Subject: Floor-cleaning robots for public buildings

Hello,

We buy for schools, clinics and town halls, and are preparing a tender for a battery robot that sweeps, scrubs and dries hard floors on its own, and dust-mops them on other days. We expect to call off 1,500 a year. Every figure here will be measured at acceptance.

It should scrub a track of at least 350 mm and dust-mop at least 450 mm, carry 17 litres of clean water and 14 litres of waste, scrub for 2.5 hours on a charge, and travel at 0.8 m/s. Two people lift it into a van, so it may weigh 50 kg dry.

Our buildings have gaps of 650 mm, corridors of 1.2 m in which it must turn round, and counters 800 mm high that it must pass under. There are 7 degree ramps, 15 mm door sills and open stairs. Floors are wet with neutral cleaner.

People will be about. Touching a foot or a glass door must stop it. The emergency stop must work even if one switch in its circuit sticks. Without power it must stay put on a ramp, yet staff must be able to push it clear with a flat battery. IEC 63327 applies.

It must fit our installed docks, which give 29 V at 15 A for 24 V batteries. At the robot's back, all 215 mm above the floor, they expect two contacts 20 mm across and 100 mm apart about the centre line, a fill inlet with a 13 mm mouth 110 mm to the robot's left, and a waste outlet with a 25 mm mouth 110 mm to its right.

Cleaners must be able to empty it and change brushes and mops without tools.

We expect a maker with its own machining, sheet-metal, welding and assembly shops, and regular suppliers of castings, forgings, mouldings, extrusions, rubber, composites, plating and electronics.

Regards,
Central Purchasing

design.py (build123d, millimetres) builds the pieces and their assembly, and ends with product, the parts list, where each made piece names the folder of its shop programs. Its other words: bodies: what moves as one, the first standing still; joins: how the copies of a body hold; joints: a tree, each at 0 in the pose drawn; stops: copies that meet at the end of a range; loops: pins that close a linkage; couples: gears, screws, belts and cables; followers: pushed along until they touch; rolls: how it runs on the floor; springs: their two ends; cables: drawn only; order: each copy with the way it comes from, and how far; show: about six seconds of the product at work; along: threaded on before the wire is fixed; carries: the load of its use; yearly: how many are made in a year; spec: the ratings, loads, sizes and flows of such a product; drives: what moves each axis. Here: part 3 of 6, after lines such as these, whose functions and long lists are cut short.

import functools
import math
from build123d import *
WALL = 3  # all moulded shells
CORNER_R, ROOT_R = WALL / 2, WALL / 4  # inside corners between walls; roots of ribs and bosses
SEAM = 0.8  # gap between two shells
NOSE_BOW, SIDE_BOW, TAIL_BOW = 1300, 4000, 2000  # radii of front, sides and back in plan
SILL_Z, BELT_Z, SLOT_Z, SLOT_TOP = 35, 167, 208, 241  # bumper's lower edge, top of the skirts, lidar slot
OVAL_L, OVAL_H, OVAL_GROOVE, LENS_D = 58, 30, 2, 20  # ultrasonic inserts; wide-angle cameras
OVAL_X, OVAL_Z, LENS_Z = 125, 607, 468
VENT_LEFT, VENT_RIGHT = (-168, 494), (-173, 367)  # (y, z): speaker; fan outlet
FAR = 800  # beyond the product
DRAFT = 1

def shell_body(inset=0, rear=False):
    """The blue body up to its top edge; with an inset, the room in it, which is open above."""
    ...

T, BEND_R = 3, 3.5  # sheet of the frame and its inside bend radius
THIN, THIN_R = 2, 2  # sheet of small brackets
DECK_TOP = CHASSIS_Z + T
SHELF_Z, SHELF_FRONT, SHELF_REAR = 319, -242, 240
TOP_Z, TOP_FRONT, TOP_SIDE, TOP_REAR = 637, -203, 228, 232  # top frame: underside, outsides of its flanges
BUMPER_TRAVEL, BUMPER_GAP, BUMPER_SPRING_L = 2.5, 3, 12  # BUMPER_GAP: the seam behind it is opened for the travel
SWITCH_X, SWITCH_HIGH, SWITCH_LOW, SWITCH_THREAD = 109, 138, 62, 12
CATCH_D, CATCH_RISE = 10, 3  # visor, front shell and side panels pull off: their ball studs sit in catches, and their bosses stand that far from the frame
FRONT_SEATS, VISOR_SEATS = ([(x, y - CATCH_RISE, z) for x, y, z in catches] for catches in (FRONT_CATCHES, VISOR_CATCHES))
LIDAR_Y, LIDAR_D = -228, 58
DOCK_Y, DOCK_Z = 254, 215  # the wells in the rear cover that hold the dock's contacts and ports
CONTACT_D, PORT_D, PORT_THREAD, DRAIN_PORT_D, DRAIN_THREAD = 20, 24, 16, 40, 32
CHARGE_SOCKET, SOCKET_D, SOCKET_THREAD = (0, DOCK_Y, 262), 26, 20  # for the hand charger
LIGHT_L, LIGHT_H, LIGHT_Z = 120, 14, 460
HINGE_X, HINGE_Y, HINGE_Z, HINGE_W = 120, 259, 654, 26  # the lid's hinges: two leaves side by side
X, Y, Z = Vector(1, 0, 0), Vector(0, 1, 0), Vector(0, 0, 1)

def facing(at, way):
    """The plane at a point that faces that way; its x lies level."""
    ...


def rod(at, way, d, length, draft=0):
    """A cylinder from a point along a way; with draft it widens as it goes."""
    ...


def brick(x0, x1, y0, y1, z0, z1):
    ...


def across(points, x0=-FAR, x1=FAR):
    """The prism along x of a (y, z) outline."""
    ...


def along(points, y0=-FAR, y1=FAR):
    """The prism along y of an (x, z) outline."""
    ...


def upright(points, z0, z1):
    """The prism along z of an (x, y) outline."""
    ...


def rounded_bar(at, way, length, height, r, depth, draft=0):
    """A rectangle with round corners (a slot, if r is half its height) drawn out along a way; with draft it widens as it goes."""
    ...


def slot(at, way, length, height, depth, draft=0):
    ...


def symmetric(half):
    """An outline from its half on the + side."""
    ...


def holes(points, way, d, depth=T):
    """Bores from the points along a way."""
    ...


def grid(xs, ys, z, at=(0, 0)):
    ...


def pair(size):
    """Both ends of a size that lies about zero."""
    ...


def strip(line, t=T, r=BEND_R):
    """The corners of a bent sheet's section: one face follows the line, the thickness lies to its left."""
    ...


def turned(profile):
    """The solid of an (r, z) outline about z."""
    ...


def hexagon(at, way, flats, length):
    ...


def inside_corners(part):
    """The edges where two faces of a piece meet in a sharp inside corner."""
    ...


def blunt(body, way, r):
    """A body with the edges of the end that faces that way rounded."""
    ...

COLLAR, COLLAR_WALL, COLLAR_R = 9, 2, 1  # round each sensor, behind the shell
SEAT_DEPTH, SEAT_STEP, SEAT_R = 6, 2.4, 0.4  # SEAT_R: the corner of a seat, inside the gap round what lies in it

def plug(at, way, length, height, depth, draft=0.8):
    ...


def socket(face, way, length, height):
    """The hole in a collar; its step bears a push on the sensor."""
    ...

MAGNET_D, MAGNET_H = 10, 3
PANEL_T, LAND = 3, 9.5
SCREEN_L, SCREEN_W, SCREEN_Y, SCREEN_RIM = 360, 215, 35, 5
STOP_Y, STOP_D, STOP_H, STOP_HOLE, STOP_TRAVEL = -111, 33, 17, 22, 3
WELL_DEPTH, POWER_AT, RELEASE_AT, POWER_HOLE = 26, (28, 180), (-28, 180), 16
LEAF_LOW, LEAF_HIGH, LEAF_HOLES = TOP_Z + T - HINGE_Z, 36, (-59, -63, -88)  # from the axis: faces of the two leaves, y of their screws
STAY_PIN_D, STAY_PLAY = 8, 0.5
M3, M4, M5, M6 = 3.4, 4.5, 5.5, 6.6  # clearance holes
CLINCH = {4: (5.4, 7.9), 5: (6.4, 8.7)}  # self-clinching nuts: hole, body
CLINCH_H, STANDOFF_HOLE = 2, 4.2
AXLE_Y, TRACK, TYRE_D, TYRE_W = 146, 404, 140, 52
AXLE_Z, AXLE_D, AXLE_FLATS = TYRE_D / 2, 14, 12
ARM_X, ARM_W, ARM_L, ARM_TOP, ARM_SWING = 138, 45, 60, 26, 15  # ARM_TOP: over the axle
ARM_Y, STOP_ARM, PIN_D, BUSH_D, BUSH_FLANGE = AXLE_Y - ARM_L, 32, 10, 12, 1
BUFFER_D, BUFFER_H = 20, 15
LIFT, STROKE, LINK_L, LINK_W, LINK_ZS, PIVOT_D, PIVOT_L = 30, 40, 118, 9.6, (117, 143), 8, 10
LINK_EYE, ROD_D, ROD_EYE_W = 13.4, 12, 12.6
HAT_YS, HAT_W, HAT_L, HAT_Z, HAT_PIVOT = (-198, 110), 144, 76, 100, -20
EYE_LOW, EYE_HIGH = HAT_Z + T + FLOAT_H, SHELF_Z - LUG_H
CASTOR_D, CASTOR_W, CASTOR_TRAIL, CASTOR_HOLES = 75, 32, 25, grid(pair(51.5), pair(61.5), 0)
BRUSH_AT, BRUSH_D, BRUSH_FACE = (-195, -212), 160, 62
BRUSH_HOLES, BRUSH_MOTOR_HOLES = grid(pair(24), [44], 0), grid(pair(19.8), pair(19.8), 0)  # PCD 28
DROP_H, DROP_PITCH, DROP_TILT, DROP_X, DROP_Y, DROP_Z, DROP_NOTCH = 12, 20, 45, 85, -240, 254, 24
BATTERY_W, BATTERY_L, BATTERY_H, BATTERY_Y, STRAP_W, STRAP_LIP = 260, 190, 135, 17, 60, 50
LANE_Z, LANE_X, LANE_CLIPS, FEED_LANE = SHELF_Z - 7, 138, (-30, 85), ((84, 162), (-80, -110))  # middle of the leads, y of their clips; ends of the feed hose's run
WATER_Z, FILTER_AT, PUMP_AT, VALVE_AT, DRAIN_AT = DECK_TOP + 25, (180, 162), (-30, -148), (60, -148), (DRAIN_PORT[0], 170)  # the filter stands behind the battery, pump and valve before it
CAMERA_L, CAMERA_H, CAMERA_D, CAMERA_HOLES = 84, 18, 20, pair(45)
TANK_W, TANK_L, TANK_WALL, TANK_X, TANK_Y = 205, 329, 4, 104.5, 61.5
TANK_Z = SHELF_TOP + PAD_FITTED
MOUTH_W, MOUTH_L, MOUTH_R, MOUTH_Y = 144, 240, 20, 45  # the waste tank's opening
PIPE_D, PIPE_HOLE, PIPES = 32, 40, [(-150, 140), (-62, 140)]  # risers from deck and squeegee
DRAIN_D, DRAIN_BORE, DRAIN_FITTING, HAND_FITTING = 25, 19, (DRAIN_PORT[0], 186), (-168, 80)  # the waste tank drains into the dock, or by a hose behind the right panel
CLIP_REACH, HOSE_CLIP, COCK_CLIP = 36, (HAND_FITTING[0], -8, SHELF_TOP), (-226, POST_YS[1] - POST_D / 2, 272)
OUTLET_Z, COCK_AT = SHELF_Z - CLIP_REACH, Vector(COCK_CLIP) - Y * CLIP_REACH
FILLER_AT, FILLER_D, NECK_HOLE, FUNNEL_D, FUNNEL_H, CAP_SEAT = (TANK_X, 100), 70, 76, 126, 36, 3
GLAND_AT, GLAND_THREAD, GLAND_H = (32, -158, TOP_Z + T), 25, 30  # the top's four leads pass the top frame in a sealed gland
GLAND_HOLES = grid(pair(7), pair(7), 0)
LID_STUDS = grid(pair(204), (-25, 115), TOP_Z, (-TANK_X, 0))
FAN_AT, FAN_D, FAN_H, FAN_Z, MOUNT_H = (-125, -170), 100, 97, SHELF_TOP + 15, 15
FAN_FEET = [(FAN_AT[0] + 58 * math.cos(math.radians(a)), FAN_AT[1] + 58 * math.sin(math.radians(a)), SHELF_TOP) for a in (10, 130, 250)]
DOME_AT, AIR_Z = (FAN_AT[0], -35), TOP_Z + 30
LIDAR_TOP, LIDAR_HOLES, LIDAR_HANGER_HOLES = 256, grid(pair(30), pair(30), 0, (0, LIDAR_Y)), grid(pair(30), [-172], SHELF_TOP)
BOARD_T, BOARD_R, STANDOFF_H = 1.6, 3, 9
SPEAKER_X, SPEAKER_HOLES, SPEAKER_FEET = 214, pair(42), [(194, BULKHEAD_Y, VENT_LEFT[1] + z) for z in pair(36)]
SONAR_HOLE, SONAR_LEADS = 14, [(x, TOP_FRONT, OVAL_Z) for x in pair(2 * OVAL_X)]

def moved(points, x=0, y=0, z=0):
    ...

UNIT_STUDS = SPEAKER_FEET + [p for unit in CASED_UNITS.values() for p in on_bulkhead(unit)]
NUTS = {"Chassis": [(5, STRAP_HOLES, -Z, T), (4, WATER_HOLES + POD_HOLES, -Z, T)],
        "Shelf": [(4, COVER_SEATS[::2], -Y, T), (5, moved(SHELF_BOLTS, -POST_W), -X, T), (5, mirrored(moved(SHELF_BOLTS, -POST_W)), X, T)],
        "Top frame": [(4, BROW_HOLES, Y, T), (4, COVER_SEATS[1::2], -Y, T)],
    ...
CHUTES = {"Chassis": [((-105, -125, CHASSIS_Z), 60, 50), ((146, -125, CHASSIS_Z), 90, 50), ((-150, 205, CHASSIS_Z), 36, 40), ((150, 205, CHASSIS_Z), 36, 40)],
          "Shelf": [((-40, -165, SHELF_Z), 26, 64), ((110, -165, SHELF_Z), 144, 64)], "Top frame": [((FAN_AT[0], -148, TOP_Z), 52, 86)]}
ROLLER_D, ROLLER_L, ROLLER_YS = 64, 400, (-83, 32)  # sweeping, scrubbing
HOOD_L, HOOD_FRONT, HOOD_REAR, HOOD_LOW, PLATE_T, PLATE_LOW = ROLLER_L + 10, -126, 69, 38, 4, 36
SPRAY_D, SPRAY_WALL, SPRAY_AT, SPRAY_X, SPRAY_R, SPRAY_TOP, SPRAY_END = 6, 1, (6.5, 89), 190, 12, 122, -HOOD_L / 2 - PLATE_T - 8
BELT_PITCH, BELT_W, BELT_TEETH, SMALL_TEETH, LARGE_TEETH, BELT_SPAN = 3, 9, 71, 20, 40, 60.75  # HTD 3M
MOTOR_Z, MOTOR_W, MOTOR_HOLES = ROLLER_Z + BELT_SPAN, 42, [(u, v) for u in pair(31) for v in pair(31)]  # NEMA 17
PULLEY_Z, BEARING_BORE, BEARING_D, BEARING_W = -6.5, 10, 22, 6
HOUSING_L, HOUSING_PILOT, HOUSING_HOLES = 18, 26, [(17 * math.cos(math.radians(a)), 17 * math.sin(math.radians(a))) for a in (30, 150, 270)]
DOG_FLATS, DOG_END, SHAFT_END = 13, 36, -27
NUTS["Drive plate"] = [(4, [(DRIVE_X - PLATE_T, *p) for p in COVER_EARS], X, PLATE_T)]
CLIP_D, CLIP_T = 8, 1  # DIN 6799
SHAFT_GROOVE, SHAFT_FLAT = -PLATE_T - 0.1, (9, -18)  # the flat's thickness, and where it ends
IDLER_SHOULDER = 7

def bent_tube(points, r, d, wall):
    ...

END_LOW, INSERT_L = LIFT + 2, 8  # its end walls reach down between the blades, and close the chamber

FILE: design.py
PIPE_WALL, PIPE_LOW, PIPE_TOP = 2, TANK_Z - 30, TOP_Z - 14


def make_riser():
    with BuildPart() as pipe:
        Cylinder(PIPE_D / 2, PIPE_TOP - PIPE_LOW, align=(Align.CENTER, Align.CENTER, Align.MIN))
        Hole(PIPE_D / 2 - PIPE_WALL)
    return pipe.part


def mouth(grow, z, height, draft=0):
    return rounded_bar((-TANK_X, MOUTH_Y, z), Z * math.copysign(1, height), MOUTH_W + 2 * grow, MOUTH_L + 2 * grow, MOUTH_R + grow, abs(height), draft)


GASKET_EDGES = (5, 15)  # out from the mouth
GASKET_T, GASKET_FITTED = 10, 7
GASKET_Z = TOP_Z + GASKET_FITTED - GASKET_T  # it is drawn at its free thickness


def make_lid_gasket():
    with BuildPart() as gasket:
        add(mouth(GASKET_EDGES[1], GASKET_Z, GASKET_T))
        add(mouth(GASKET_EDGES[0], GASKET_Z, GASKET_T), mode=Mode.SUBTRACT)
    return gasket.part


LID_Z, DOME_D, DOME_TOP, SPIGOT_END = TOP_Z + GASKET_FITTED, 38, AIR_Z + 20, DOME_AT[1] - 45
CAGE_D, CAGE_L, CAGE_Z, BALL_D = 52, 62, LID_Z - 10, 40
CAGE_SCREWS = grid([0], pair(CAGE_D + 10), CAGE_Z, DOME_AT)


RELIEF_AT, RELIEF_D, SLIDE_W = (-68, 20, LID_Z + WALL), 30, 52


def dome_room():
    return blunt(rod((*DOME_AT, CAGE_Z - 1), Z, DOME_D - 4.2, DOME_TOP - CAGE_Z - 1.5, -DRAFT / 2), Z, CORNER_R)


def spigot_bore():
    return rod((DOME_AT[0], DOME_AT[1] - 6, AIR_Z), -Y, 26.5, 50, DRAFT / 2)


def make_tank_lid():
    """Air leaves through the dome, whose mouth the float shuts; the baffle keeps spray from it. It stands on the tank by its inner rim, and its nuts clamp the bosses under its ears to the frame."""
    rim = mouth(3.2, LID_Z, -GASKET_FITTED, -DRAFT / 2).cut(mouth(1.2, LID_Z, -GASKET_FITTED, DRAFT / 2), brick(-FAR, FAR, BASKET_RIM - 1, FAR, 0, TOP_Z + BASKET_WALL))
    wall = mouth(11, LID_Z + WALL, 16, -DRAFT / 2).cut(mouth(9.1, LID_Z + WALL, 16, DRAFT / 2), along(symmetric([(SLIDE_W / 2 + 1, LID_Z), (SLIDE_W / 2 + 2, DOME_TOP)]), -FAR, 0).moved(Pos(DOME_AT[0], 0)))
    with BuildPart() as lid:
        add([mouth(22, LID_Z, WALL), rim, wall, rounded_bar((-TANK_X, -8, LID_Z + WALL), Z, MOUTH_W + 20, 1.9, 0.3, 16, -DRAFT / 2)])
        add([rounded_bar((x + math.copysign(5, -TANK_X - x), y, LID_Z), Z, 26, 20, 8, WALL) for x, y, _ in LID_STUDS])
        add([rod((x, y, z + T), Z, 11.4, LID_Z - z - T, DRAFT) for x, y, z in LID_STUDS])
        add([rounded_bar((x + math.copysign(8, -TANK_X - x), y + k, LID_Z + WALL), Z, 24, 1.8, 0.3, 5.5, -DRAFT / 2) for x, y, _ in LID_STUDS for k in pair(14)])  # ribs from the wall to the ears
        add(rod((*DOME_AT, LID_Z), Z, DOME_D + 0.7, DOME_TOP - LID_Z, -DRAFT / 2))
        add(rod((*DOME_AT, CAGE_Z), Z, DOME_D + 0.5, LID_Z - CAGE_Z, DRAFT / 2))
        add(rod((*DOME_AT, CAGE_Z), Z, CAGE_D - 0.4, LID_Z - CAGE_Z, DRAFT / 2).cut(rod((*DOME_AT, CAGE_Z), Z, CAGE_D - 4, LID_Z - CAGE_Z, -DRAFT / 2)))  # the cage's rim shuts on it, so that all air passes the filter
        add(rod((DOME_AT[0], SPIGOT_END, AIR_Z), Y, PIPE_D - 0.2, DOME_AT[1] - SPIGOT_END, DRAFT / 2))
        add(rounded_bar((-TANK_X, 45, LID_Z - 45), Z, MOUTH_W - 12, 1.4, 0.5, 45, DRAFT / 2))
        add([rod(p, Z, 6.4, LID_Z - CAGE_Z, DRAFT) for p in CAGE_SCREWS])
        fillet([e for e in inside_corners(lid.part) if e.bounding_box().size.Z < 0.01], ROOT_R)
        add([dome_room(), spigot_bore(), *[rod(p, Z, 2.3, LID_Z - CAGE_Z, -DRAFT / 2) for p in CAGE_SCREWS]], mode=Mode.SUBTRACT)
        add(holes(moved(LID_STUDS, z=T), Z, M6, GASKET_FITTED) + holes([RELIEF_AT], -Z, RELIEF_D), mode=Mode.SUBTRACT)
    return lid.part


CAGE_TAPER, CAGE_WALL, CAGE_FLOOR, CAGE_SLOT_W = 3, 1.5, 2, 18
CUP_D, CUP_RIM, CUP_DRAIN_W = 45.5, 32, 3  # the ball lies in a cup, out of the air stream, until water lifts it


def cage_room(inset, depth):
    return rod((0, 0, 0), -Z, CAGE_D - 2 * inset, depth, -CAGE_TAPER)


def cup_room(wall=0, floor=0):
    return rod((0, 0, -CUP_RIM), -Z, CUP_D - 2 * wall, CAGE_L - CUP_RIM - floor, -DRAFT / 2)


def cage_slots():
    with BuildSketch(Plane.XY.offset(-CAGE_L - 1)) as slots:
        with PolarLocations(24, 6):
            Rectangle(12, CAGE_SLOT_W)
    return [Solid.extrude_taper(face, Z * (CAGE_L - 9), 0.6) for face in slots.sketch.faces()]


def make_float_cage():
    with BuildPart() as cage:
        add(cage_room(0, CAGE_L))
        add(slot((0, 0, 0), -Z, 14, CAGE_D + 22, 2))
        add([cage_room(CAGE_WALL, CUP_RIM), *cage_slots(), *holes(grid([0], pair(CAGE_D + 10), 0), -Z, 3.2, 2)], mode=Mode.SUBTRACT)
        add(cup_room())
        add(cup_room(CAGE_WALL, CAGE_FLOOR), mode=Mode.SUBTRACT)
        add(rounded_bar((CUP_D / 2, 0, -CAGE_L), Z, 10, CUP_DRAIN_W, 1, CAGE_FLOOR, -DRAFT), mode=Mode.SUBTRACT)
    return cage.part


BASKET_Y, BASKET_L, BASKET_H, BASKET_WALL = 119, 90, 80, 2
BASKET_RIM = BASKET_Y - BASKET_L / 2 + 10


def basket_room(inset):
    return rounded_bar((-TANK_X, BASKET_Y, TOP_Z + BASKET_WALL), -Z, MOUTH_W - 1 - 2 * inset, BASKET_L + 1 - 2 * inset, MOUTH_R - inset, BASKET_H - inset, -DRAFT)


BASKET_FLOOR = TOP_Z + BASKET_WALL - BASKET_H


def sleeve_bores():
    return [rod((*p, BASKET_FLOOR), Z, PIPE_D + 1.4, 24, -DRAFT / 2) for p in PIPES]


def make_debris_basket():
    """Hangs in the waste tank's mouth round both risers; its slotted floor holds back solids."""
    floor = BASKET_FLOOR
    sleeves = [rod((*p, floor), Z, PIPE_D + 5.4, 24, -DRAFT / 2) for p in PIPES]
    with BuildPart() as basket:
        add(basket_room(0))
        add(mouth(4.5, TOP_Z, BASKET_WALL) & brick(-FAR, FAR, BASKET_RIM, FAR, 0, FAR))
        add(basket_room(BASKET_WALL).cut(*sleeves), mode=Mode.SUBTRACT)
        add(sleeve_bores(), mode=Mode.SUBTRACT)
        add([slot((-TANK_X + 6 * k, y, floor - 1), Z, 2.5, 15, 4) for k in range(-9, 10) for y in (92, 110)], mode=Mode.SUBTRACT)
    return basket.part


NECK_L = 11
NECK_IN = [(FUNNEL_D / 2 - 2, FUNNEL_H), (FILLER_D / 2 + 9, CAP_SEAT), (FILLER_D / 2, CAP_SEAT), (FILLER_D / 2 - 0.25, -NECK_L)]
NECK_OUT = [(NECK_HOLE / 2 - 0.4, -NECK_L), (NECK_HOLE / 2 - 0.1, 0), (FILLER_D / 2 + 10.5, 0), (FUNNEL_D / 2, FUNNEL_H - 2.5), (FUNNEL_D / 2, FUNNEL_H)]


def make_filler_neck():
    """A funnel, spin-welded onto the clean tank; it stands up through the top frame, and the cap sits in its throat."""
    with BuildPart() as neck:
        add(turned([*NECK_OUT, *NECK_IN]))
    return neck.part


def cap_room():
    return rod((0, 0, 3), -Z, FILLER_D - 3.6, 14.5, -3 * DRAFT)


def make_filler_cap():
    """A soft plug with a pull tab and a vent."""
    with BuildPart() as cap:
        add(rod((0, 0, 0), -Z, FILLER_D + 1.4, 14, -3 * DRAFT))
        Cylinder(FILLER_D / 2 + 7, 3, align=(Align.CENTER, Align.CENTER, Align.MIN))
        add(cap_room(), mode=Mode.SUBTRACT)
        add(rounded_bar((0, 0, -12), Z, 40, 3, 1, 24, -DRAFT))
        add(rod((0, 18, -15), Z, 2, 5), mode=Mode.SUBTRACT)
    return cap.part


NOZZLE_D, NOZZLE_END, DUCT_START = 36, FAN_D / 2 + 18, FAN_D / 2 + 4
DUCT_SEAT, DUCT_R, DUCT_SQUEEZE = Location(facing((*FAN_AT, VENT_RIGHT[1]), -X)), 37, 0.8


def duct_body(inset):
    """About the nozzle's axis, along z; it flares until it takes in every slot of the vent."""
    r, off = NOZZLE_D / 2 + 1.9, VENT_RIGHT[0] - FAN_AT[1]
    circles = [(0, DUCT_START, r), (0, NOZZLE_END + 2, r + 0.15), (off, 100, DUCT_R), (off, 140, DUCT_R + 0.7)]
    return Solid.make_loft([Wire.make_circle(r - inset, Plane((x, 0, z))) for x, z, r in circles], ruled=True)


def duct_mitre():
    """All beyond its mouth, which has the shape of the front shell's inside and presses on it."""
    return brick(-70, 70, -70, 70, 60, 180) - DUCT_SEAT.inverse() * shell_body(WALL - DUCT_SQUEEZE)


def make_exhaust_duct():
    with BuildPart() as duct:
        add(duct_body(0))
        add(duct_body(2.5), mode=Mode.SUBTRACT)
        add(duct_mitre(), mode=Mode.SUBTRACT)
    return duct.part


# The dock's fittings point out along z from the floor of their wells
CONTACT = [(2.4, -20), (3, -19.4), (3, -2.5), (2.3, -2.5), (2.3, 0), (CONTACT_D / 2, 0), (CONTACT_D / 2, 11), (CONTACT_D / 2 - 1, 12)]
PORT = [(5, -30), (6, -28), (6, -14), (7, -14), (PORT_THREAD / 2, -13), (PORT_THREAD / 2, -3), (6.9, -3), (6.9, 0), (PORT_D / 2, 0), (PORT_D / 2, 9), (PORT_D / 2 - 1, 10)]
PORT_BORE, PORT_MOUTH = 8, 13
DRAIN = [(DRAIN_D / 2 - 1.5, -36), (DRAIN_D / 2, -32), (DRAIN_D / 2, -14), (15, -14), (DRAIN_THREAD / 2, -13), (DRAIN_THREAD / 2, -3), (14.9, -3), (14.9, 0),
         (DRAIN_PORT_D / 2, 0), (DRAIN_PORT_D / 2, 9), (DRAIN_PORT_D / 2 - 1, 10)]
DRAIN_MOUTH = 25


def make_dock_contact():
    with BuildPart() as contact:
        add(turned([(0, CONTACT[0][1]), *CONTACT, (0, CONTACT[-1][1])]))
    return contact.part


def port(profile, bore, mouth):
    """The dock's nozzle seals in its cone."""
    top = profile[-1][1]
    with BuildPart() as fitting:
        add(turned([(bore / 2, profile[0][1]), *profile, (mouth / 2, top), (bore / 2, top - (mouth - bore) / 2)]))
    return fitting.part


def make_dock_port():
    return port(PORT, PORT_BORE, PORT_MOUTH)


def make_drain_port():
    """Its tapered tail finds the drain valve's cuff as the rear cover goes on."""
    return port(DRAIN, DRAIN_BORE, DRAIN_MOUTH)


# ---------------------------------------------------------------- standard parts
BUTTON_HEADS = {3: (5.7, 1.65, 2), 4: (7.6, 2.2, 2.5), 5: (9.5, 2.75, 3), 6: (10.5, 3.3, 4)}  # across, high, key
ORIGIN = (0, 0, 0)


def solid(*bodies, less=()):
    with BuildPart() as part:
        add(list(bodies))
        if less:
            add(list(less), mode=Mode.SUBTRACT)
    return part.part


def disc(d, z0, z1, x=0, y=0):
    return rod((x, y, min(z0, z1)), Z, d, abs(z1 - z0))


def ring(d, bore, z0, z1):
    return turned([(bore / 2, z0), (d / 2, z0), (d / 2, z1), (bore / 2, z1)])


def shank(d, length):
    return [(0, -length), (0.385 * d, -length), (d / 2, 0.12 * d - length), (d / 2, 0)]


def make_screw(d, length):
    head, high, key = BUTTON_HEADS[d]
    return solid(turned([*shank(d, length), (head / 2, 0), (head / 2, 0.15 * high), (0.45 * head, 0.4 * high), (0.25 * head, high), (0, high)]), less=[hexagon((0, 0, high), -Z, key, 0.6 * high)])


def make_tapping_screw(d, length):
    head, high = 1.9 * d, 0.83 * d
    body = turned([(0, -length), (0.1 * d, -length), (d / 2, 0.8 * d - length), (d / 2, 0), (head / 2, 0), (head / 2, 0.58 * high), (0.33 * head, high), (0, high)])
    return solid(body, less=[brick(*pair(l), *pair(w), 0.4 * high, high) for l, w in ((d, 0.2 * d), (0.2 * d, d))])


def make_set_screw(d, length):
    return solid(turned([*shank(d, length), (0, 0)]), less=[hexagon(ORIGIN, -Z, d / 2, 0.6 * d)])


def make_nut(d, flats, high, collar=0):
    return solid(hexagon(ORIGIN, Z, flats, high), disc(0.92 * flats, 0, high + collar), less=[disc(d, 0, high + collar)])


WASHERS = {4: (9, 4.3, 0, 0.8), 6: (12, 6.4, 0, 1.6)}  # across, bore, from, to


def make_washer(d):
    return solid(ring(*WASHERS[d]))


def make_knurled_nut():
    return solid(turned([(2.5, 0), (5, 0), (5, 6.5), (10, 6.5), (10, 11.5), (2.5, 11.5)]))


def make_thumb_screw():
    return solid(turned([*shank(4, 12), (4, 0), (4, 6), (8, 6), (8, 9.5), (0, 9.5)]))


def make_star_knob():
    dents = [disc(9, 7, 17, 14.5 * math.cos(math.tau * k / 7), 14.5 * math.sin(math.tau * k / 7)) for k in range(7)]
    return solid(turned([*shank(5, 10), (6, 0), (6, 8), (12.5, 10), (12.5, 16, 2), (0, 16)]), less=dents)


def make_shoulder_screw():
    r = PIVOT_D / 2 - 0.01
    return solid(turned([*shank(6, 11), (r, 0), (r, PIVOT_L), (6.5, PIVOT_L), (6.5, PIVOT_L + 5.5), (0, PIVOT_L + 5.5)]), less=[hexagon((0, 0, PIVOT_L + 5.5), -Z, 4, 3.3)])


def make_standoff():
    return solid(ring(STANDOFF_HOLE, 3, 0, T + STANDOFF_H))


def make_clinch_nut(d):
    hole, body = CLINCH[d]
    return solid(ring(body, d, 0, CLINCH_H), ring(hole, d, -0.9, 0))


def make_clinch_stud(d, length):
    return solid(turned([(r, -z) for r, z in shank(d, length)] + [(0, 0)]))


STAY_SHOULDER = THIN + 2 * STAY_PLAY


def make_stay_screw():
    r, top = STAY_PIN_D / 2 - 0.02, STAY_SHOULDER + 3.1
    return solid(turned([*shank(6, 9), (r, 0), (r, STAY_SHOULDER), (6.5, STAY_SHOULDER), (6.5, top, 0.6), (0, top)]), less=[brick(-7, 7, *pair(1.6), top - 1.4, top)])


LIFT_PIN_L = 24


def make_spring_pin():
    """Drawn as it sits in its hole."""
    return solid(ring(PIVOT_D, PIVOT_D - 3, *pair(LIFT_PIN_L)), less=[brick(*pair(1), -PIVOT_D, 0, *pair(LIFT_PIN_L))])


BALL_SHANK = 9

def make_ball_stud():
    """Its shank cuts its own thread in a boss."""
    return solid(turned([(0, -BALL_SHANK), (1.5, -BALL_SHANK), (2.1, 1.2 - BALL_SHANK), (2.1, 0), (2.25, 0), (2.25, 10), (0, 10)]), hexagon(ORIGIN, Z, 8, CATCH_RISE - 1), Pos(0, 0, 10) * Solid.make_sphere(3))


def make_ball_catch(grip):
    """Pushed in from behind until its lip clears the frame's face, which is z = 0."""
    r, end = CATCH_D / 2 + 0.15, -max(grip + 2, 11)
    return solid(turned([(3.3, 1), (r - 0.2, 1), (r + 0.55, 0), (r, 0), (r, -grip), (7, -grip), (7, end), (3.05, end), (3.05, -6.2), (2.25, -5), (2.25, -1)]))


def make_edge_strip(length, width, rim=1):
    """A U section round a window's edge; its lower lip is short. A high rim keeps spilt water from the window."""
    layers = [rounded_bar((0, 0, z), Z, length + 2 * k, width + 2 * k, 8 + k, t) for z, t, k in ((-1, 1, 0.7), (0, T, 0), (T, rim, 3))]
    return solid(*layers, less=[rounded_bar((0, 0, -1), Z, length - 3, width - 3, 6.5, T + 1 + rim)])


def make_cable_clip(width):
    """Hangs from its sticky face, and is drawn shut; what it holds runs along y."""
    high = 2 * (SHELF_Z - LANE_Z)
    return solid(rounded_bar((0, -8, -high / 2), Y, width + 2, high, 2, 16), less=[rounded_bar((0, -8, -high / 2), Y, width, high - 1.6, 1, 16)])


def make_insert():
    return solid(ring(6, 5, -INSERT_L, 0))


def make_clip():
    return solid(ring(16, CLIP_D, 0, CLIP_T), less=[upright([(0, -3.3), (9, -4.2), (9, 4.2), (0, 3.3)], 0, CLIP_T)])


def make_bush():
    return solid(ring(BUSH_D, PIN_D + 0.06, -6, 0), ring(18, PIN_D + 0.06, 0, BUSH_FLANGE))


def make_inner_ring():
    return solid(ring(13.8, BEARING_BORE, 0, BEARING_W))


def make_outer_ring():
    return solid(ring(BEARING_D, 14.4, 0, BEARING_W))


def make_magnet():
    return solid(disc(MAGNET_D, 0, MAGNET_H))


def make_foot(d, high):
    return solid(turned([(0, 0), (d / 2, 0), (0.42 * d, -high), (0, -high)]))


def make_buffer():
    return solid(turned([*shank(6, 10), (BUFFER_D / 2, 0), (BUFFER_D / 2, BUFFER_H, 3), (0, BUFFER_H)]))


def make_spring_guide():
    return solid(turned([(0, 0), (12.5, 0), (12.5, BUFFER_H, 3), (0, BUFFER_H)]), less=[disc(5, 0, 6)])


TERMINAL_T, TERMINAL_L = 1, 22


def make_ring_terminal():
    """Its barrel points along y."""
    return solid(disc(12, 0, TERMINAL_T), brick(-3, 3, 0, 14, 0, TERMINAL_T), rod((0, 13, 2.5), Y, 6, TERMINAL_L - 13), less=[disc(6.4, 0, TERMINAL_T)])


def make_isolator():
    return solid(disc(15, 0, MOUNT_H), disc(4, -10, 0), less=[disc(4, MOUNT_H - 5, MOUNT_H)])


# ---------------------------------------------------------------- bought drives
HUB_Z = TRACK / 2 - ARM_X - ARM_W / 2  # the tyre's middle, out from the arm
AXLE_END, DRUM_D, HUB_W = -ARM_W - 10.5, 116, 48
HUB_BEARINGS = (HUB_Z - HUB_W / 2, HUB_Z + HUB_W / 2 - 13)


def make_hub_stator():
    """The hollow axle with its flats, and the stack with 18 wound teeth."""
    with BuildPart() as stator:
        add(disc(AXLE_D, AXLE_END, 0) & brick(-FAR, FAR, *pair(AXLE_FLATS), AXLE_END, 0))
        add([disc(24, 0, HUB_BEARINGS[0] - 0.1), disc(15, 0, HUB_BEARINGS[1] + 9), disc(19, HUB_BEARINGS[0] + 9.1, HUB_BEARINGS[1] - 0.1)])
        with BuildSketch(Plane.XY.offset(HUB_Z - 12)):
            Circle(50)
            with PolarLocations(42, 18):
                Rectangle(20, 3, mode=Mode.SUBTRACT)
            with PolarLocations(20, 5):
                Circle(7, mode=Mode.SUBTRACT)
        extrude(amount=20)
        add(disc(7.5, AXLE_END, HUB_Z), mode=Mode.SUBTRACT)
    return stator.part


def make_hub_rotor():
    """The drum with its magnets and both side covers."""
    r, (low, high), top = DRUM_D / 2, HUB_BEARINGS, HUB_Z + HUB_W / 2
    return solid(turned([(16, low), (r, low), (r, top), (30, top), (26, top + 2), (0, top + 2), (0, high + 10), (16, high + 10), (16, high), (20, high), (20, top - 3), (r - 4, top - 3),
                         (r - 4, HUB_Z + 9), (50.6, HUB_Z + 9), (50.6, HUB_Z - 13), (r - 4, HUB_Z - 13), (r - 4, low + 3), (20, low + 3), (20, low + 9), (16, low + 9)]))


def make_hub_brake():
    """Its coil holds the plate off the drum's cover; without current, springs press it on."""
    low, cover = HUB_Z + 8, HUB_Z + HUB_W / 2 - 3
    return solid(ring(46, 19, low, low + 2), ring(90, 42, low + 2, cover - 3.3), ring(90, 56, cover - 3.3, cover - 0.3))


RELEASE_L, RELEASE_SET, RELEASE_SWING = 80, 40, 20  # the lever's length, its rise toward the back with the brake set, and how far it is pushed down to free the wheel


def make_hub_release():
    """The brake's hand lever, reached behind the tyre. Its cam, inside the hub, holds the plate off without current."""
    return solid(disc(36, 7, 11), slot((RELEASE_L / 2, 0, 7), Z, RELEASE_L + 12, 12, 4), less=[disc(24.06, 7, 11)])


def make_hub_bearing():
    return solid(ring(32, 15.06, 0, 9))


TREAD_W, TREAD_H = 35, 4.5


def make_tyre():
    """A raised tread between two bevelled shoulders."""
    r, shoulder = TYRE_D / 2, TYRE_D / 2 - TREAD_H
    side = [(DRUM_D / 2, TYRE_W / 2), (shoulder, TYRE_W / 2 - 4), (shoulder, TREAD_W / 2), (r, TREAD_W / 2, 1)]
    return solid(turned([(u, HUB_Z + s * w, *corner) for s in (-1, 1) for u, w, *corner in side[::-s]]))


CASTOR_AXLE = (0, CASTOR_TRAIL, CASTOR_D / 2 - HAT_Z)  # from the top of its plate


def make_castor_plate():
    return solid(rounded_bar(ORIGIN, -Z, 67, 77, 7, T), disc(50, -8, 0), disc(12, -14.2, 0), disc(20, -17, -14.2), less=holes(CASTOR_HOLES, -Z, M6))


def make_castor_fork():
    _, y, z = CASTOR_AXLE
    half = CASTOR_W / 2 + 0.3
    legs = [across([(-18, -10), (18, -10), (y + 12, z - 11, 10), (y - 14, z - 11, 10)], s * half, s * (half + 2.5)) for s in (-1, 1)]
    return solid(ring(54, 12.2, -14, -8.05), *legs, rod((-half - 3.5, y, z), X, 8, 2 * half + 7))


def make_castor_wheel():
    r, half = CASTOR_D / 2, CASTOR_W / 2
    side = [(4.05, half), (10, half), (12, half - 5), (25, half - 5), (27, half), (r, half, 7)]
    return solid(turned(side + [(u, -w, *corner) for u, w, *corner in side[::-1]]))


EYE_SPAN, ROD_TOP, ACTUATOR_MOTOR_X = EYE_HIGH - EYE_LOW, -42, 31


def eye(z, width, neck, play):
    """A tongue with its pin hole; the neck runs that far along z."""
    tongue = rod((-width / 2, 0, z), X, 16, width).fuse(brick(*pair(width), -6.5, 6.5, z, z + neck))
    return tongue.cut(rod((-width, 0, z), X, PIVOT_D + play, 2 * width))


def make_actuator_case():
    """Hangs from its eye."""
    return solid(eye(0, LINK_W, -12, 0.1), slot((ACTUATOR_MOTOR_X / 2, 0, -11), -Z, ACTUATOR_MOTOR_X + 30, 30, 28), disc(22, 22 - EYE_SPAN, -39), disc(28, -100, -39, ACTUATOR_MOTOR_X),
                 less=[disc(ROD_D + 0.1, -EYE_SPAN, ROD_TOP)])


def make_actuator_rod():
    return solid(eye(-EYE_SPAN, ROD_EYE_W, 12, 0), disc(ROD_D, 11 - EYE_SPAN, ROD_TOP))


GEAR_MOTOR_L, BRUSH_SHAFT_D, BRUSH_SNAP_Z = 90, 8, -13


def make_gear_motor():
    """Stands on its face."""
    return solid(disc(36, 0, 33), disc(35, 33, GEAR_MOTOR_L), disc(22, -2.5, 0), less=[disc(BRUSH_SHAFT_D + 0.06, -3, 12), *[disc(3, 0, 7, x, y) for x, y, _ in BRUSH_MOTOR_HOLES]])


def make_gear_motor_shaft():
    groove = ring(BRUSH_SHAFT_D + 1, BRUSH_SHAFT_D - 1, BRUSH_SNAP_Z - 0.7, BRUSH_SNAP_Z + 0.7)
    return solid(disc(BRUSH_SHAFT_D, -20, 12), less=[brick(BRUSH_SHAFT_D / 2 - 1, 5, -5, 5, -20, -5), groove])


TUFT_ROWS, TUFT_D = ((36, 49, BRUSH_D / 2 - 2, 1.3), (30, 42, 66, 1.3)), 3.4  # tufts, radius at the root and the tip, the tip's height; the floor bends them by 4 mm, and they are drawn straight


def make_side_brush():
    """About the motor's face."""
    low = SILL_Z - BRUSH_FACE
    with BuildPart() as brush:
        add(turned([(0, -21), (11, -21), (14, low), (52, low), (52, low + 6), (14, -19), (11, -6), (0, -6)]))
        for count, root, tip, z in TUFT_ROWS:
            run = Vector(tip - root, 0, z - BRUSH_FACE - low - 3)
            with PolarLocations(0, count):
                add(rod((root - 2, 0, low + 3), run.normalized(), TUFT_D, run.length))
        add(disc(BRUSH_SHAFT_D + 0.04, -20, 0) & brick(-5, BRUSH_SHAFT_D / 2 - 0.97, -5, 5, -21, 1), mode=Mode.SUBTRACT)
        add(ring(BRUSH_SHAFT_D + 1, BRUSH_SHAFT_D - 0.6, BRUSH_SNAP_Z - 0.5, BRUSH_SNAP_Z + 0.5))  # the bead that snaps into the shaft's groove
    return brush.part


MOTOR_L, GEARBOX_L, MOTOR_SHAFT_D = 80, 32, 6


def make_roller_motor(gearbox=0):
    body = rounded_bar(ORIGIN, Z, MOTOR_W, MOTOR_W, 4, gearbox + MOTOR_L)
    waist = [ring(80, MOTOR_W - 2, gearbox - 6, gearbox)] if gearbox else []
    return solid(body, disc(22, -2, 0), less=[disc(MOTOR_SHAFT_D + 0.06, -2, 20), *[disc(3, 0, 6, u, v) for u, v in MOTOR_HOLES], *waist])


def make_motor_shaft():
    return solid(disc(MOTOR_SHAFT_D, SHAFT_END, 20), less=[brick(-4, 4, MOTOR_SHAFT_D / 2 - 0.5, 4, SHAFT_END, SHAFT_FLAT[1])])


PULLEY_L, PULLEY_HUB_L, PULLEY_FLANGE, BELT_LAND, BELT_BACK = 20.2, 7.5, 1.2, 0.38, 0.8
PULLEY_SCREW_Z, BELT_MIDDLE = PULLEY_Z - PULLEY_L + PULLEY_HUB_L / 2, PULLEY_Z - (PULLEY_L - PULLEY_HUB_L) / 2
LARGE_PULLEY, SMALL_PULLEY = (LARGE_TEETH, BEARING_BORE, 28, 5), (SMALL_TEETH, MOTOR_SHAFT_D, 14, 3)  # teeth, bore, hub, set screw


def pitch_radius(teeth):
    return teeth * BELT_PITCH / math.tau


def make_pulley(teeth, bore, hub, screw):
    r, low = pitch_radius(teeth) - BELT_LAND, PULLEY_Z - PULLEY_L
    with BuildPart() as pulley:
        with BuildSketch(Plane.XY.offset(low + PULLEY_HUB_L)):
            Circle(r)
            with PolarLocations(r, teeth, start_angle=9):
                SlotOverall(2.56, 2, mode=Mode.SUBTRACT)
        extrude(amount=PULLEY_L - PULLEY_HUB_L)
        add([disc(hub, low, low + PULLEY_HUB_L), *[disc(2 * r + 4.6, z, z + PULLEY_FLANGE) for z in (low + PULLEY_HUB_L, PULLEY_Z - PULLEY_FLANGE)]])
        add([disc(bore + 0.02, low, PULLEY_Z), rod((0, 0, PULLEY_SCREW_Z), Y, screw, hub)], mode=Mode.SUBTRACT)
    return pulley.part


def on_belt(s, out):
    """The point (u, v) that lies s along the belt from under the large pulley, and that far outside its pitch line."""
    large, small = pitch_radius(LARGE_TEETH), pitch_radius(SMALL_TEETH)
    lean = math.asin((large - small) / BELT_SPAN)
    wrap, run, side, s = large * (math.pi / 2 + lean), BELT_SPAN * math.cos(lean), math.copysign(1, s), abs(s)
    along_run = min(max(s - wrap, 0), run)
    turn = min(s, wrap) / large + max(s - wrap - run, 0) / small - math.pi / 2
    r = large + (small - large) * along_run / run + out
    return side * r * math.cos(turn), BELT_SPAN * along_run / run + r * math.sin(turn)


def make_belt():
    tooth = [(-0.9, 0), (-0.4, -1.05), (0.4, -1.05), (0.9, 0)]
    middles = [BELT_PITCH * (k - BELT_TEETH // 2) for k in range(BELT_TEETH)]
    back, inside = ([on_belt(s + u, h) for s in middles for u, h in shape] for shape in ([(0, BELT_BACK)], [(u, h - BELT_LAND + 0.03) for u, h in tooth]))
    low, high = (BELT_MIDDLE + k for k in pair(BELT_W))
    return solid(upright(back, low, high), less=[upright(inside, low, high)])


CORE_D, CORE_HUB_D, IDLER_SEAT, END_FLOAT = 30, 40, HOOD_L - IDLER_SHOULDER, 3


def make_roller(sweeping):
    """Along z from the drive plate: six rows of bristles, or a fibre sleeve, on a core that takes up no water."""
    low = 4 + END_FLOAT
    high, dog = low + ROLLER_L, DOG_END + END_FLOAT
    with BuildPart() as roller:
        add([disc(CORE_D if sweeping else ROLLER_D, low, high), disc(CORE_HUB_D, low, HOUSING_L + 10)])
        if sweeping:
            with PolarLocations(0, 6):
                add(brick(0, ROLLER_D / 2 - 0.1, -2, 2, low, high))
        add([disc(31, low, HOUSING_L + END_FLOAT), hexagon(ORIGIN, Z, DOG_FLATS + 0.2, dog), disc(BEARING_D - 0.08, IDLER_SEAT - BEARING_W, high), disc(16, IDLER_SEAT - 14, high)], mode=Mode.SUBTRACT)
    return roller.part


NOZZLE_Z, INLET_H, IMPELLER_Z = VENT_RIGHT[1] - FAN_Z, 26, 74


def make_fan():
    """Air comes in at the top, passes round the sealed motor and leaves by the nozzle."""
    feet = [(x - FAN_AT[0], y - FAN_AT[1], 0) for x, y, _ in FAN_FEET]
    r = FAN_D / 2
    with BuildPart() as fan:
        add([turned([(0, 0), (r, 0), (r, FAN_H, 6), (PIPE_D / 2, FAN_H), (PIPE_D / 2, FAN_H + INLET_H), (0, FAN_H + INLET_H)]), rod((0, 0, NOZZLE_Z), -X, NOZZLE_D, NOZZLE_END)])
        add([disc(22, 0, T, x * 0.95, y * 0.95) for x, y, _ in feet])
        add([ring(FAN_D - 4, 56, T, IMPELLER_Z - 4), disc(FAN_D - 4, IMPELLER_Z - 4, FAN_H - 3), disc(PIPE_D - 4, FAN_H - 4, FAN_H + INLET_H), disc(8.06, 40, IMPELLER_Z)], mode=Mode.SUBTRACT)
        add([rod((-34, 0, NOZZLE_Z), -X, NOZZLE_D - 4, NOZZLE_END), *holes(feet, Z, M4)], mode=Mode.SUBTRACT)
    return fan.part


def make_impeller():
    with BuildPart() as impeller:
        add([disc(8, 40, IMPELLER_Z + 6), disc(84, IMPELLER_Z, IMPELLER_Z + 1.5), ring(84, 34, IMPELLER_Z + 12, IMPELLER_Z + 13.5)])
        with PolarLocations(0, 7):
            add(upright([(16, 0), (17, 1), (32, 26), (31, 26)], IMPELLER_Z, IMPELLER_Z + 13))
    return impeller.part


HOSE_D, HOSE_FOOT, HOSE_END = PIPE_D + 4, FAN_Z + FAN_H + 4, SPIGOT_END + 20  # its cuffs stretch by 6%


def make_air_hose():
    x, y = FAN_AT
    return solid(bent_tube([(x, y, HOSE_FOOT), (x, y, AIR_Z), (x, HOSE_END, AIR_Z)], 45, HOSE_D, 3))


def make_air_filter():
    """A cup with 48 pleats, 0.05 square metres; its rubber collar is stretched over the float cage."""
    r, depth, low, high = 38, 10, -CAGE_L - 10, -5
    with BuildPart() as cartridge:
        add(disc(2 * r, low, high))
        with PolarLocations(0, 48):
            add(upright([(r - depth, 0), (r + 1, -2), (r + 1, 2)], low + 5, high - 5), mode=Mode.SUBTRACT)
        add(rod(ORIGIN, -Z, CAGE_D - 2, CAGE_L, -CAGE_TAPER), mode=Mode.SUBTRACT)
    return cartridge.part


def make_hose_clamp():
    """Drawn tight; its worm lies on the +x side."""
    worm = (HOSE_D / 2 + 4, -7, 0)
    return solid(ring(HOSE_D + 1, HOSE_D - 0.6, *pair(9)), rod(worm, Y, 8, 14), hexagon(worm, -Y, 7, 5))


def make_cable_gland():
    """Body, seal and dome nut, drawn tight."""
    body = turned([(0, -10), (GLAND_THREAD / 2, -10), (GLAND_THREAD / 2, 0), (14, 0), (14, GLAND_H, 6), (0, GLAND_H)])
    return solid(body, hexagon(ORIGIN, Z, 30, 7), hexagon((0, 0, 11), Z, 30, 10), less=[disc(18, -10, 7), *[disc(4.2, 0, GLAND_H, x, y) for x, y, _ in GLAND_HOLES]])


def make_cable_grommet():
    return solid(ring(SONAR_HOLE, 10, 0, T), ring(19, 10, -2, 0), turned([(5, T), (7.6, T), (6.5, T + 2), (5, T + 2)]))


# ---------------------------------------------------------------- bought water parts
BARB_D, WATER_AXIS = 8, WATER_Z - DECK_TOP


TAIL_L = 16


def water_part(length, *bodies):
    """Stands on its foot, with a barbed hose tail at each end."""
    feet, r, end = grid(pair(54), [0], 0), BARB_D / 2, length / 2
    half = [(r - 0.5, end), (r + 0.5, end - 5), (r, end - 5)]
    tails = Location(facing((0, 0, WATER_AXIS), Y)) * turned([(0, end), *half, *[(u, -w) for u, w in half[::-1]], (0, -end)])
    return solid(slot(ORIGIN, Z, 64, 14, T), *bodies, tails, less=[rod((0, -end, WATER_AXIS), Y, BARB_D - 3, length), *holes(feet, Z, M4)])


FILTER_L, PUMP_L, VALVE_L = (body + 2 * TAIL_L for body in (36, 56, 26))


def make_filter():
    return water_part(FILTER_L, disc(36, 0, 62), disc(40, 50, 66))


def make_pump():
    return water_part(PUMP_L, rounded_bar(ORIGIN, Z, 42, 56, 8, 44), disc(32, 44, 88))


def make_water_valve():
    return water_part(VALVE_L, rounded_bar(ORIGIN, Z, 24, 26, 3, 34), disc(26, 34, 64))


DRAIN_IN, DRAIN_OUT = (0, DRAIN_FITTING[1] - DRAIN_AT[1], 100), (0, DOCK_Y + WALL + DRAIN[0][1] - DRAIN_AT[1], DOCK_Z - DECK_TOP)  # ends of its hose tail and of the port's tail


def make_drain_valve():
    corner, cuff = Vector(0, DRAIN_IN[1], DRAIN_OUT[2]), 17
    ways = lambda d: [rod(corner, Z, d, DRAIN_IN[2] - corner.Z), rod(corner, Y, d, DRAIN_OUT[1] - corner.Y)]
    body = [slot(ORIGIN, Z, 76, 14, T), rounded_bar(ORIGIN, Z, 30, 26, 4, 30), rounded_bar((0, corner.Y, 28), Z, 44, 44, 6, 50), rounded_bar((0, -23, 24), Z, 40, 38, 4, 56)]
    return solid(*body, *ways(DRAIN_D), rod(Vector(DRAIN_OUT) - Y * 6, Y, DRAIN_D + 8, cuff + 6),
                 less=[*ways(DRAIN_BORE), rod(DRAIN_OUT, Y, DRAIN_D - 0.6, cuff), *holes(grid(pair(64), [0], 0), Z, M4)])


TAIL_D, TAIL_END, PROBE_L = 12, -26, 300


def make_grommet(hole, bore):
    """Its flange lies under the tank's floor."""
    return solid(turned([(0.485 * bore, -3), (hole / 2 + 3, -3), (hole / 2 + 3, 0), (hole / 2 + 0.35, 0), (hole / 2 + 0.35, TANK_WALL + 0.3), (hole / 2 + 0.8, TANK_WALL + 0.6), (hole / 2 - 1, TANK_WALL + 3), (0.485 * bore, TANK_WALL + 3)]))


def make_hose_tail(d):
    """Barbed for the hose, and above the grommet."""
    top, r = TANK_WALL + 3, TAIL_D / 2
    return solid(turned([(d / 3, TAIL_END), (d / 2 - 0.5, TAIL_END), (d / 2 + 0.5, TAIL_END + 5), (d / 2, TAIL_END + 5), (d / 2, -6), (10, -6), (10, -3), (r, -3), (r, top), (r + 0.5, top), (r - 0.5, top + 2), (d / 3, top + 2)]))


OUTLET_END, ELBOW_END = -34, 40


def outlet_plug():
    """Ends level with its grommet."""
    top, r = TANK_WALL + 3, PIPE_D / 2
    return turned([(0, -7), (r + 4, -7), (r + 4, -3), (r, -3), (r, top - 1), (r - 1, top), (0, top)])


def make_waste_outlet():
    return solid(outlet_plug(), disc(DRAIN_D, OUTLET_END, 0), less=[disc(DRAIN_BORE + 1, OUTLET_END, 10)])


def make_outlet_elbow():
    corner = Vector(0, 0, OUTLET_Z - TANK_Z)
    ways = lambda d: [disc(d, corner.Z - d / 2, 0), rod(corner, -Y, d - 1, ELBOW_END)]
    return solid(outlet_plug(), *ways(DRAIN_D + 1), less=[*ways(DRAIN_BORE + 2), disc(DRAIN_BORE + 2, 0, 10)])


COCK_D, COCK_TAIL = 30, 30


def make_drain_cock():
    """About its clip; its tail points along y."""
    lever = [rod((0, -24, 0), -X, 10, 20), rounded_bar((-19, -24, 0), -X, 10, 34, 4, 4)]
    return solid(rod((0, 10, 0), -Y, COCK_D, 56), rod(ORIGIN, Y, DRAIN_D, COCK_TAIL), *lever, less=[rod((0, COCK_TAIL, 0), -Y, DRAIN_BORE, 80)])


def make_pipe_clip():
    """Hangs from its foot."""
    middle = Vector(0, -7, -CLIP_REACH)
    return solid(rod(middle, Y, COCK_D + 5, 14), brick(-7, 7, -7, 7, middle.Z, 0), less=[rod(middle, Y, COCK_D, 14), brick(*pair(COCK_D - 1.2), -7, 7, middle.Z - 20, middle.Z), disc(5, -12, 0)])


STOP_COCK_L = 46


def make_stop_cock():
    """Its push-fit socket takes the tank's tail, which ends at z = 0."""
    lever = [rod((0, 0, -16), X, 7, 13), rounded_bar((12, 0, -20), X, 7, 22, 3, 3)]
    return solid(disc(17, TAIL_L - STOP_COCK_L, 12), disc(BARB_D, -STOP_COCK_L, 0), *lever, less=[disc(BARB_D - 0.2, 0, 12), disc(BARB_D - 3, -STOP_COCK_L, 0)])


CHECK_L = 44


def make_check_valve():
    """Its push-fit socket takes the port's tail, which ends at z = 0."""
    return solid(disc(20, 14 - CHECK_L, 13), disc(TAIL_D, -CHECK_L, 0), less=[disc(TAIL_D - 0.3, 0, 13), disc(PORT_BORE, -CHECK_L, 0)])


AIR_VALVE_L = 50


def make_air_valve():
    """Its rubber cuff takes the riser, which ends at z = 0."""
    return solid(disc(PIPE_D + 6, 0, 18), disc(42, -30, 0), disc(PIPE_D, -AIR_VALVE_L, 0), rounded_bar((0, 36, -34), Z, 32, 36, 4, 34), less=[disc(0.96 * PIPE_D, 0, 18), disc(PIPE_D - 4, -AIR_VALVE_L, 0)])


def make_relief_valve():
    """Snaps into the lid by its rubber foot."""
    r = RELIEF_D / 2 + 0.3
    return solid(turned([(11, -WALL - 3), (r - 1, -WALL - 3), (r + 0.5, -WALL), (r, -WALL), (r, 0), (19, 0), (19, 18, 3), (0, 18), (0, 15), (11, 15)]))


def make_level_sensor():
    return solid(disc(TAIL_D, -3, PROBE_L), disc(20, -14, -3))


def make_float():
    return solid(Solid.make_sphere(BALL_D / 2))


def make_pipe_cap():
    return solid(disc(12, -4, 8), less=[disc(SPRAY_D - 0.1, 0, 8)])


ELBOW_Z, ELBOW_L = SPRAY_TOP - HAT_Z + 6, 22


def make_pipe_elbow():
    return solid(disc(13, 0, ELBOW_Z + 6.5), rod((0, 0, ELBOW_Z), -Y, BARB_D, ELBOW_L), less=[disc(SPRAY_D - 0.1, 0, ELBOW_Z - 6), disc(4, 0, ELBOW_Z + 1), rod((0, 1, ELBOW_Z), -Y, 5, ELBOW_L + 1)])


# ---------------------------------------------------------------- bought electrics
RUNNER_H = 4


def make_battery():
    with BuildPart() as battery:
        add(rounded_bar((0, 0, RUNNER_H), Z, BATTERY_W, BATTERY_L, 8, BATTERY_H - RUNNER_H))
        fillet(battery.edges().group_by(Axis.Z)[-1], 4)
        add([rounded_bar((0, y, 0), Z, BATTERY_W - 20, 20, 3, RUNNER_H) for y in pair(100)])
    return battery.part


LIDAR_H, LIDAR_SEAM = LIDAR_TOP - SLOT_Z - 1, 34


def make_lidar():
    """Hangs from its base."""
    r = LIDAR_D / 2
    body = turned([(0, 0), (r, 0), (r, -20), (r - 2, -22), (r - 4, -LIDAR_H, 3), (0, -LIDAR_H)])
    return solid(body, less=[ring(LIDAR_D, LIDAR_D - 7.4, -LIDAR_SEAM - SEAM, -LIDAR_SEAM), *[disc(3, -6, 0, x, y - LIDAR_Y) for x, y, _ in LIDAR_HOLES]])


def make_depth_camera():
    """Looks along z from its face."""
    lenses = [disc(d, -1, 0, x) for x, d in ((-28, 7), (-14, 5), (2, 9), (28, 7))]
    return solid(slot(ORIGIN, -Z, CAMERA_L, CAMERA_H, CAMERA_D), less=[*lenses, *[disc(3, -CAMERA_D, 6 - CAMERA_D, x) for x in CAMERA_HOLES]])


SENSOR_D, SONAR_SLANT = WALL + COLLAR + 4, math.degrees(math.asin(OVAL_X / NOSE_BOW))


def plug_in(length, height, slant=0):
    """A sensor in its rubber sleeve, whose bead snaps in behind the collar; it looks along z from its face."""
    with BuildPart() as sensor:
        add(socket(Vector(), Z, length + 0.4, height + 0.4))
        add(plug((0, 0, -WALL - COLLAR - 1.5), Z, length - SEAT_STEP + 1.3, height - SEAT_STEP + 1.3, 1.5))
        split(bisect_by=Plane.XY.rotated((0, slant, 0)), keep=Keep.BOTTOM)
        chamfer(sensor.faces().sort_by(Axis.Z)[-1].edges(), 1.2)
    return sensor.part


def make_sonar(slant=0):
    """A groove runs round its face."""
    groove = slot((0, 0, -OVAL_GROOVE), Z, OVAL_L + 6, OVAL_H + 6, 6).cut(slot((0, 0, -OVAL_GROOVE), Z, OVAL_L - 2 * OVAL_GROOVE, OVAL_H - 2 * OVAL_GROOVE, 6))
    return solid(plug_in(OVAL_L, OVAL_H, slant), less=[Rot(0, slant, 0) * groove])


def make_camera():
    return solid(plug_in(LENS_D, LENS_D), less=[turned([(0, -0.4), (4.5, -2), (7, 0), (0, 0)])])


def make_tail_light():
    return plug_in(LIGHT_L, LIGHT_H)


def make_drop_sensor():
    return solid(rounded_bar(ORIGIN, -Z, 28, 14, 2, DROP_H), less=[disc(3, -7, 0, x) for x in pair(DROP_PITCH)] + [disc(5, -DROP_H, 1 - DROP_H, x) for x in pair(8)])


SWITCH_D, SWITCH_H, PLUNGER_D = 15, 28, 7


def make_bumper_switch():
    """Its case lies behind z = 0."""
    return solid(rounded_bar(ORIGIN, -Z, 18, SWITCH_H, 2, SWITCH_D), disc(SWITCH_THREAD, 0, 8), less=[disc(PLUNGER_D + 0.1, -10, 8)])


def make_switch_plunger():
    tip = T + BUMPER_SPRING_L
    return solid(turned([(0, -4), (PLUNGER_D / 2, -4), (PLUNGER_D / 2, tip, 1.5), (0, tip)]))


SOCKET_L = 18


def make_charge_socket():
    return solid(disc(SOCKET_D, 0, 2), disc(SOCKET_THREAD, -SOCKET_L, 8), less=[disc(16, -4, 8).cut(*[disc(2.5, -4, 5, x) for x in pair(7)])])


def make_speaker():
    body = turned([(0, -28), (19, -28), (19, -16), (12, -16), (21.5, 0), (0, 0)])
    return solid(body, rounded_bar(ORIGIN, Z, 52, 52, 6, T), less=[turned([(0, -6), (20, T), (0, T)]), *[disc(3, 0, T, u, v) for u in SPEAKER_HOLES for v in SPEAKER_HOLES]])


CASE_D = 26


def make_cased_unit(unit):
    """A finned case on its mounting plate."""
    _, (width, height), pitch = unit
    fins = [brick(u - 1, u + 1, *pair(height - 30), CASE_D, CASE_D + 6) for u in range(10 - width // 2, width // 2 - 9, 10)]
    return solid(rounded_bar(ORIGIN, Z, width, pitch[1] + 10, 4, THIN), rounded_bar(ORIGIN, Z, width, height, 4, CASE_D), *fins, less=holes(grid(*map(pair, pitch), 0), Z, M4, THIN))


SCREEN_D = 9


def make_screen():
    return solid(rounded_bar(ORIGIN, -Z, SCREEN_L, SCREEN_W, 2, PANEL_T), rounded_bar((0, 0, -PANEL_T), -Z, SCREEN_L - 2 * SCREEN_RIM, SCREEN_W - 2 * SCREEN_RIM, 4, SCREEN_D))


STOP_COLLAR, STOP_COLLAR_D, STOP_DEPTH, STOP_CAP = 8, 27, 34, 9


def make_stop_body():
    grooves = [ring(STOP_COLLAR_D + 1, STOP_COLLAR_D - 2, z, z + 1) for z in (2.5, 5.5)]
    return solid(disc(STOP_COLLAR_D, 0, STOP_COLLAR), disc(STOP_HOLE, -STOP_DEPTH, 0), less=[disc(18.1, -STOP_TRAVEL - 6, STOP_COLLAR), *grooves])


def make_stop_head():
    """Its cap goes down over the ribbed collar."""
    r, hollow, roof, low = STOP_D / 2, STOP_COLLAR_D / 2 + 0.5, STOP_COLLAR + STOP_TRAVEL + 0.5, STOP_H - STOP_CAP
    return solid(turned([(0, -6), (9, -6), (9, roof), (hollow, roof), (hollow, low), (r, low, 2), (r, STOP_H - 1, 3), (0, STOP_H)]))


POWER_DEPTH = 22


def make_power_button():
    return solid(disc(POWER_HOLE + 2, 0, 2), disc(POWER_HOLE, -POWER_DEPTH, 0), less=[ring(13, 12, 1, 2)])


BARREL_D = 12


def make_fixed_leaf():
    """About the hinge's axis; it carries the pin."""
    leaf = across(strip([(LEAF_HOLES[0] - 7, LEAF_LOW), (-27, LEAF_LOW), (-18, -5), (-2, -3)]), -HINGE_W, 0)
    return solid(leaf, rod(ORIGIN, -X, BARREL_D, HINGE_W), rod(ORIGIN, X, 6, HINGE_W - 2), less=holes(grid([k - HINGE_W / 2 for k in pair(14)], LEAF_HOLES[:1], LEAF_LOW), Z, M4))


def make_moving_leaf():
    leaf = across(strip([(-2, 1.5), (-21, 3), (-48, LEAF_HIGH), (LEAF_HOLES[2] - 6, LEAF_HIGH)]), 0.3, HINGE_W)
    return solid(leaf, rod((0.3, 0, 0), X, BARREL_D, HINGE_W - 0.3), less=[rod(ORIGIN, X, 6.04, HINGE_W - 1.9), *holes(grid([k + HINGE_W / 2 for k in pair(14)], LEAF_HOLES[1:], LEAF_HIGH), -Z, M4)])


# ---------------------------------------------------------------- where every copy goes, in the order of assembly
PLACES, BODIES, JOINS = {}, {"frame": []}, []
HERE = Location()
UPSIDE_DOWN, HALF_TURN, QUARTER_TURN = Rot(180, 0, 0), Rot(0, 0, 180), Rot(0, 0, 90)
SIDES = {"left": 1, "right": -1}


def seat(at, way):
    """The place whose z points that way."""
    return Location(facing(at, way))


def copies(name, places, body):
    known = PLACES.setdefault(name, [])
    names = [f"{name}-{len(known) + k + 1}" for k in range(len(places))]
    known += places
    BODIES.setdefault(body, []).extend(names)
    return names


def last(name):
    return f"{name}-{len(PLACES[name])}"


def move(names, way, travel):
    return {"put": names, "from": [round(v, 4) for v in Vector(way)], "travel": travel}


def put(name, places=HERE, way=None, travel=40, body="frame", join=None):
    """A step that brings copies in from that way; join is (kind, copy) or (kind, a copy for each)."""
    names = copies(name, places if isinstance(places, list) else [places], body)
    if join:
        kind, others = join
        JOINS.extend([a, b, kind] for a, b in zip(names, [others] * len(names) if isinstance(others, str) else others))
    return {"put": names} if way is None else move(names, way, travel)


def unit(place, parts, way=None, travel=40):
    """A step that brings in one bought unit: its pieces, each with its body."""
    names = [name for piece, body in parts for name in copies(piece, [place], body)]
    return {"put": names} if way is None else move(names, way, travel)


def drive_in(name, points, way, body="frame"):
    """A step that drives screws whose shanks point that way. Those without a lock nut come with a locking patch, which isn't drawn"""
    return put(name, [seat(p, -Vector(way)) for p in points], -Vector(way), float(name.split("x")[-1]) + 3, body)


def run_on(name, points, way, body="frame"):
    """A step that runs nuts on from that way."""
    return put(name, [seat(p, way) for p in points], way, 12, body)


def clinch(name, place=HERE, body="frame"):
    """Steps that press its nuts into the last copy of a sheet piece."""
    turn = Location((0, 0, 0), place.orientation)
    return [put(f"Clinch nut M{d}", [place * seat(Vector(p) + way * t, way) for p in points], (turn * Pos(way)).position, 4, body, ("press", last(name))) for d, points, way, t in NUTS[name]]


def edge_strips(name):
    return [put(f"Edge strip {length}x{width}", Pos(at), Z, 8, join=("snap", last(name))) for at, length, width in CHUTES[name]]


def studs(name, points, way, sheet, body="frame"):
    """A step that presses studs or standoffs in from behind; the points lie on that face."""
    return put(name, [seat(p, way) for p in points], -way, 30, body, ("press", last(sheet)))


def by_path(step, *moves):
    """A step that takes several straight moves, from its place outward."""
    return {"put": step["put"], "path": [list(m) for m in moves]}

def on_washers(name, points):
    """Steps that lay M4 washers down and drive screws through them."""
    return [put("Washer M4", [Pos(p) for p in points], Z, 100), drive_in(name, moved(points, z=WASHERS[4][3]), -Z)]


def group(name, steps, way, travel):
    """Built aside, then brought in."""
    return [{"group": name, "steps": steps}, move([f"@{name}"], way, travel)]


def pivot(at, way, body):
    """A shoulder screw that comes from that way and seats on a sheet, and its nut."""
    return [put("Shoulder screw", seat(at, way), way, 24, body), run_on("Lock nut M6", [Vector(at) - way * T], -way, body)]
